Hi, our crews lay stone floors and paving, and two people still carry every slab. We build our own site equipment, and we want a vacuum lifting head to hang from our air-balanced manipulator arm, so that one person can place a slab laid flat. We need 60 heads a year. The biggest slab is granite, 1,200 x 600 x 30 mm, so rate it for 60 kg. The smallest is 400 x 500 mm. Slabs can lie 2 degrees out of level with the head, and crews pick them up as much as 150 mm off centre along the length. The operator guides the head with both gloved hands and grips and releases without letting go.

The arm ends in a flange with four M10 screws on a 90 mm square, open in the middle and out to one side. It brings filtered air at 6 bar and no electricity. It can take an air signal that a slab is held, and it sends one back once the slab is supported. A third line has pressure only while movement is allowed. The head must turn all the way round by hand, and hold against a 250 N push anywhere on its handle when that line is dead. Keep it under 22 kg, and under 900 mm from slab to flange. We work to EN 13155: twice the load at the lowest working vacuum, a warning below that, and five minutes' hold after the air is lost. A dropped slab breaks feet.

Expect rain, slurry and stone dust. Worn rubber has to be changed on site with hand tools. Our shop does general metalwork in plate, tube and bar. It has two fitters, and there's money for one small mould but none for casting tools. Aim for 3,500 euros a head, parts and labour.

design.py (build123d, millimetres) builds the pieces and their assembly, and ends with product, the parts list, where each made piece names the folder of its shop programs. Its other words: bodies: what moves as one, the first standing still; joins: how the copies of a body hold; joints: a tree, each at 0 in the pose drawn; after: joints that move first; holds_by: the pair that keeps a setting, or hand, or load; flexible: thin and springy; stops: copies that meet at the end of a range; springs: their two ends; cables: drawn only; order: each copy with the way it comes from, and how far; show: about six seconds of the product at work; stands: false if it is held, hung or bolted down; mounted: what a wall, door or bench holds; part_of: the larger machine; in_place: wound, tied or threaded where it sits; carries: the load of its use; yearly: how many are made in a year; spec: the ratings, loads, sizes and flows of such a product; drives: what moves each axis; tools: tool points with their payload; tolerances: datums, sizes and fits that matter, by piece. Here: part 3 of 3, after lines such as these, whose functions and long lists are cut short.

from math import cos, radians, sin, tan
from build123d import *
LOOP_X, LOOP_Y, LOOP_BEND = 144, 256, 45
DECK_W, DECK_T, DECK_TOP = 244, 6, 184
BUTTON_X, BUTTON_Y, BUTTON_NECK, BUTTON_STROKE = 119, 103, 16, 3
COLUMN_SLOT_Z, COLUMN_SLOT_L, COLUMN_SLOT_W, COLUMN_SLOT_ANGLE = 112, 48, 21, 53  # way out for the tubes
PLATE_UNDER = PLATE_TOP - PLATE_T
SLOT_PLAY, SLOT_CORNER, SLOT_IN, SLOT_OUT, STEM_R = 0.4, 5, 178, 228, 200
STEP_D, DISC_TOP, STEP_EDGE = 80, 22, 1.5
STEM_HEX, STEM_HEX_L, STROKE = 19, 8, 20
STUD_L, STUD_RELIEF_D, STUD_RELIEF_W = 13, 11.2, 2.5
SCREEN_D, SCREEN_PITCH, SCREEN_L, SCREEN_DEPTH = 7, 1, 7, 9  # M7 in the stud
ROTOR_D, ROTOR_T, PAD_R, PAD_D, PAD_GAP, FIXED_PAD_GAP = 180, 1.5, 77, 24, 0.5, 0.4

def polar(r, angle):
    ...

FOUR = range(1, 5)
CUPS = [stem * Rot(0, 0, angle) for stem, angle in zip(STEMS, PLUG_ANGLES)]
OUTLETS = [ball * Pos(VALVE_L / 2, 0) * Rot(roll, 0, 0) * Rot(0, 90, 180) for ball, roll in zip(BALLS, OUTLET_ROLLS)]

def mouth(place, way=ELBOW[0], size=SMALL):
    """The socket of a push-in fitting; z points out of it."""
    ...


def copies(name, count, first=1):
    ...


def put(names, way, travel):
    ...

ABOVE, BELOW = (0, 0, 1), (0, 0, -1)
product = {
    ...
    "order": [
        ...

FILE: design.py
        put(["Bearing outer ring-2", "Bearing inner ring-2"], ABOVE, 60),
        put("Lock nut-1", ABOVE, 45),
        put("Outer sleeve-2", ABOVE, 45),
        {"group": "brake", "steps": [put(["Brake caliper-1", "Brake piston-1"], ABOVE, 10), put("Elbow 4 mm-1", ABOVE, 10)]},
        put("@brake", (0, 1, 0), 70),  # held open by air
        put(copies("Brake screw", 2), ABOVE, 30),
        put("Mounting plate-1", ABOVE, 10),
        put(copies("Mount screw", 4), ABOVE, 30),
        put("Bulkhead union-1", ABOVE, 18),
        put(["Union stator-1", "Union rotor-1"], ABOVE, 45),  # its tubes are plugged in first, and drawn down the column as it drops in
        put(copies("Union screw", 2), ABOVE, 20),
        put(["Grommet-1", "Small grommet-1"], polar(1, COLUMN_SLOT_ANGLE), 12),
        {"put": ["Spiral wrap-1"], "in_place": "wound"},  # wound on the tubes, then pushed up through the grommet
    ],
    "show": [
        {"move": {**{f"nut {k}": 180 for k in FOUR}, **{f"shut-off {k}": 90 for k in FOUR}}, "seconds": 0.4},
        {"move": {f"setting {k}": SLOT_OUT - STEM_R for k in FOUR}, "seconds": 0.6},
        {"move": {**{f"nut {k}": 0 for k in FOUR}, **{f"shut-off {k}": 0 for k in FOUR}}, "seconds": 0.4},
        {"move": {f"stem {k}": STROKE for k in FOUR}, "seconds": 0.7},
        {"move": {"grip": BUTTON_STROKE, "gauge": 200}, "seconds": 0.5},
        {"move": {"grip": 0, **{f"stem {k}": 0 for k in FOUR}}, "seconds": 0.6},
        {"move": {"yaw": 180}, "seconds": 2.2},
        {"move": {"brake": PAD_GAP, **{f"stem {k}": STROKE for k in FOUR}}, "seconds": 0.6},
        {"move": {"release": BUTTON_STROKE, "gauge": 0}, "seconds": 0.4},
        {"move": {"release": 0, "brake": 0, **{f"stem {k}": 0 for k in FOUR}}, "seconds": 0.5},
    ],
    "spec": {
        "grams": 20000,
        "mates": [["Stem-1", "G1/4"], ["Stem holder-1", "G1/8"], ["Column flange-1", "PCD 72"], ["Mounting plate-1", "holes 90"]],
        "loads": [
            *[{"on": f"Backing disc-{k}", "newtons": 300, "way": BELOW} for k in FOUR],  # twice the rated load
            {"on": "Loop handle-1", "newtons": 250, "way": BELOW, "at": [LOOP_X, -LOOP_Y + LOOP_BEND, DECK_TOP]},
            {"joint": "yaw", "newton_metres": 73},  # the same hand, against the brake
            {"on": "Lower plate-1", "newtons": 1200, "way": BELOW, "at": [0, -150, PLATE_UNDER]},  # twice the rated load, gripped off its centre
            {"in": "Manifold-1", "bar": 8},
        ],
        "flows": [{"of": "air", "bar": -0.8, "in": (cup * Pos(0, 0, DISC_TOP - STUD_L + SCREEN_L + 1)).position, "out": (mouth(outlet) * Pos(0, 0, -2)).position,
                   "open": {f"shut-off {k}": 0}, "shut": {f"shut-off {k}": 90}, "bore": 4} for k, cup, outlet in zip(FOUR, CUPS, OUTLETS)],
    },
}
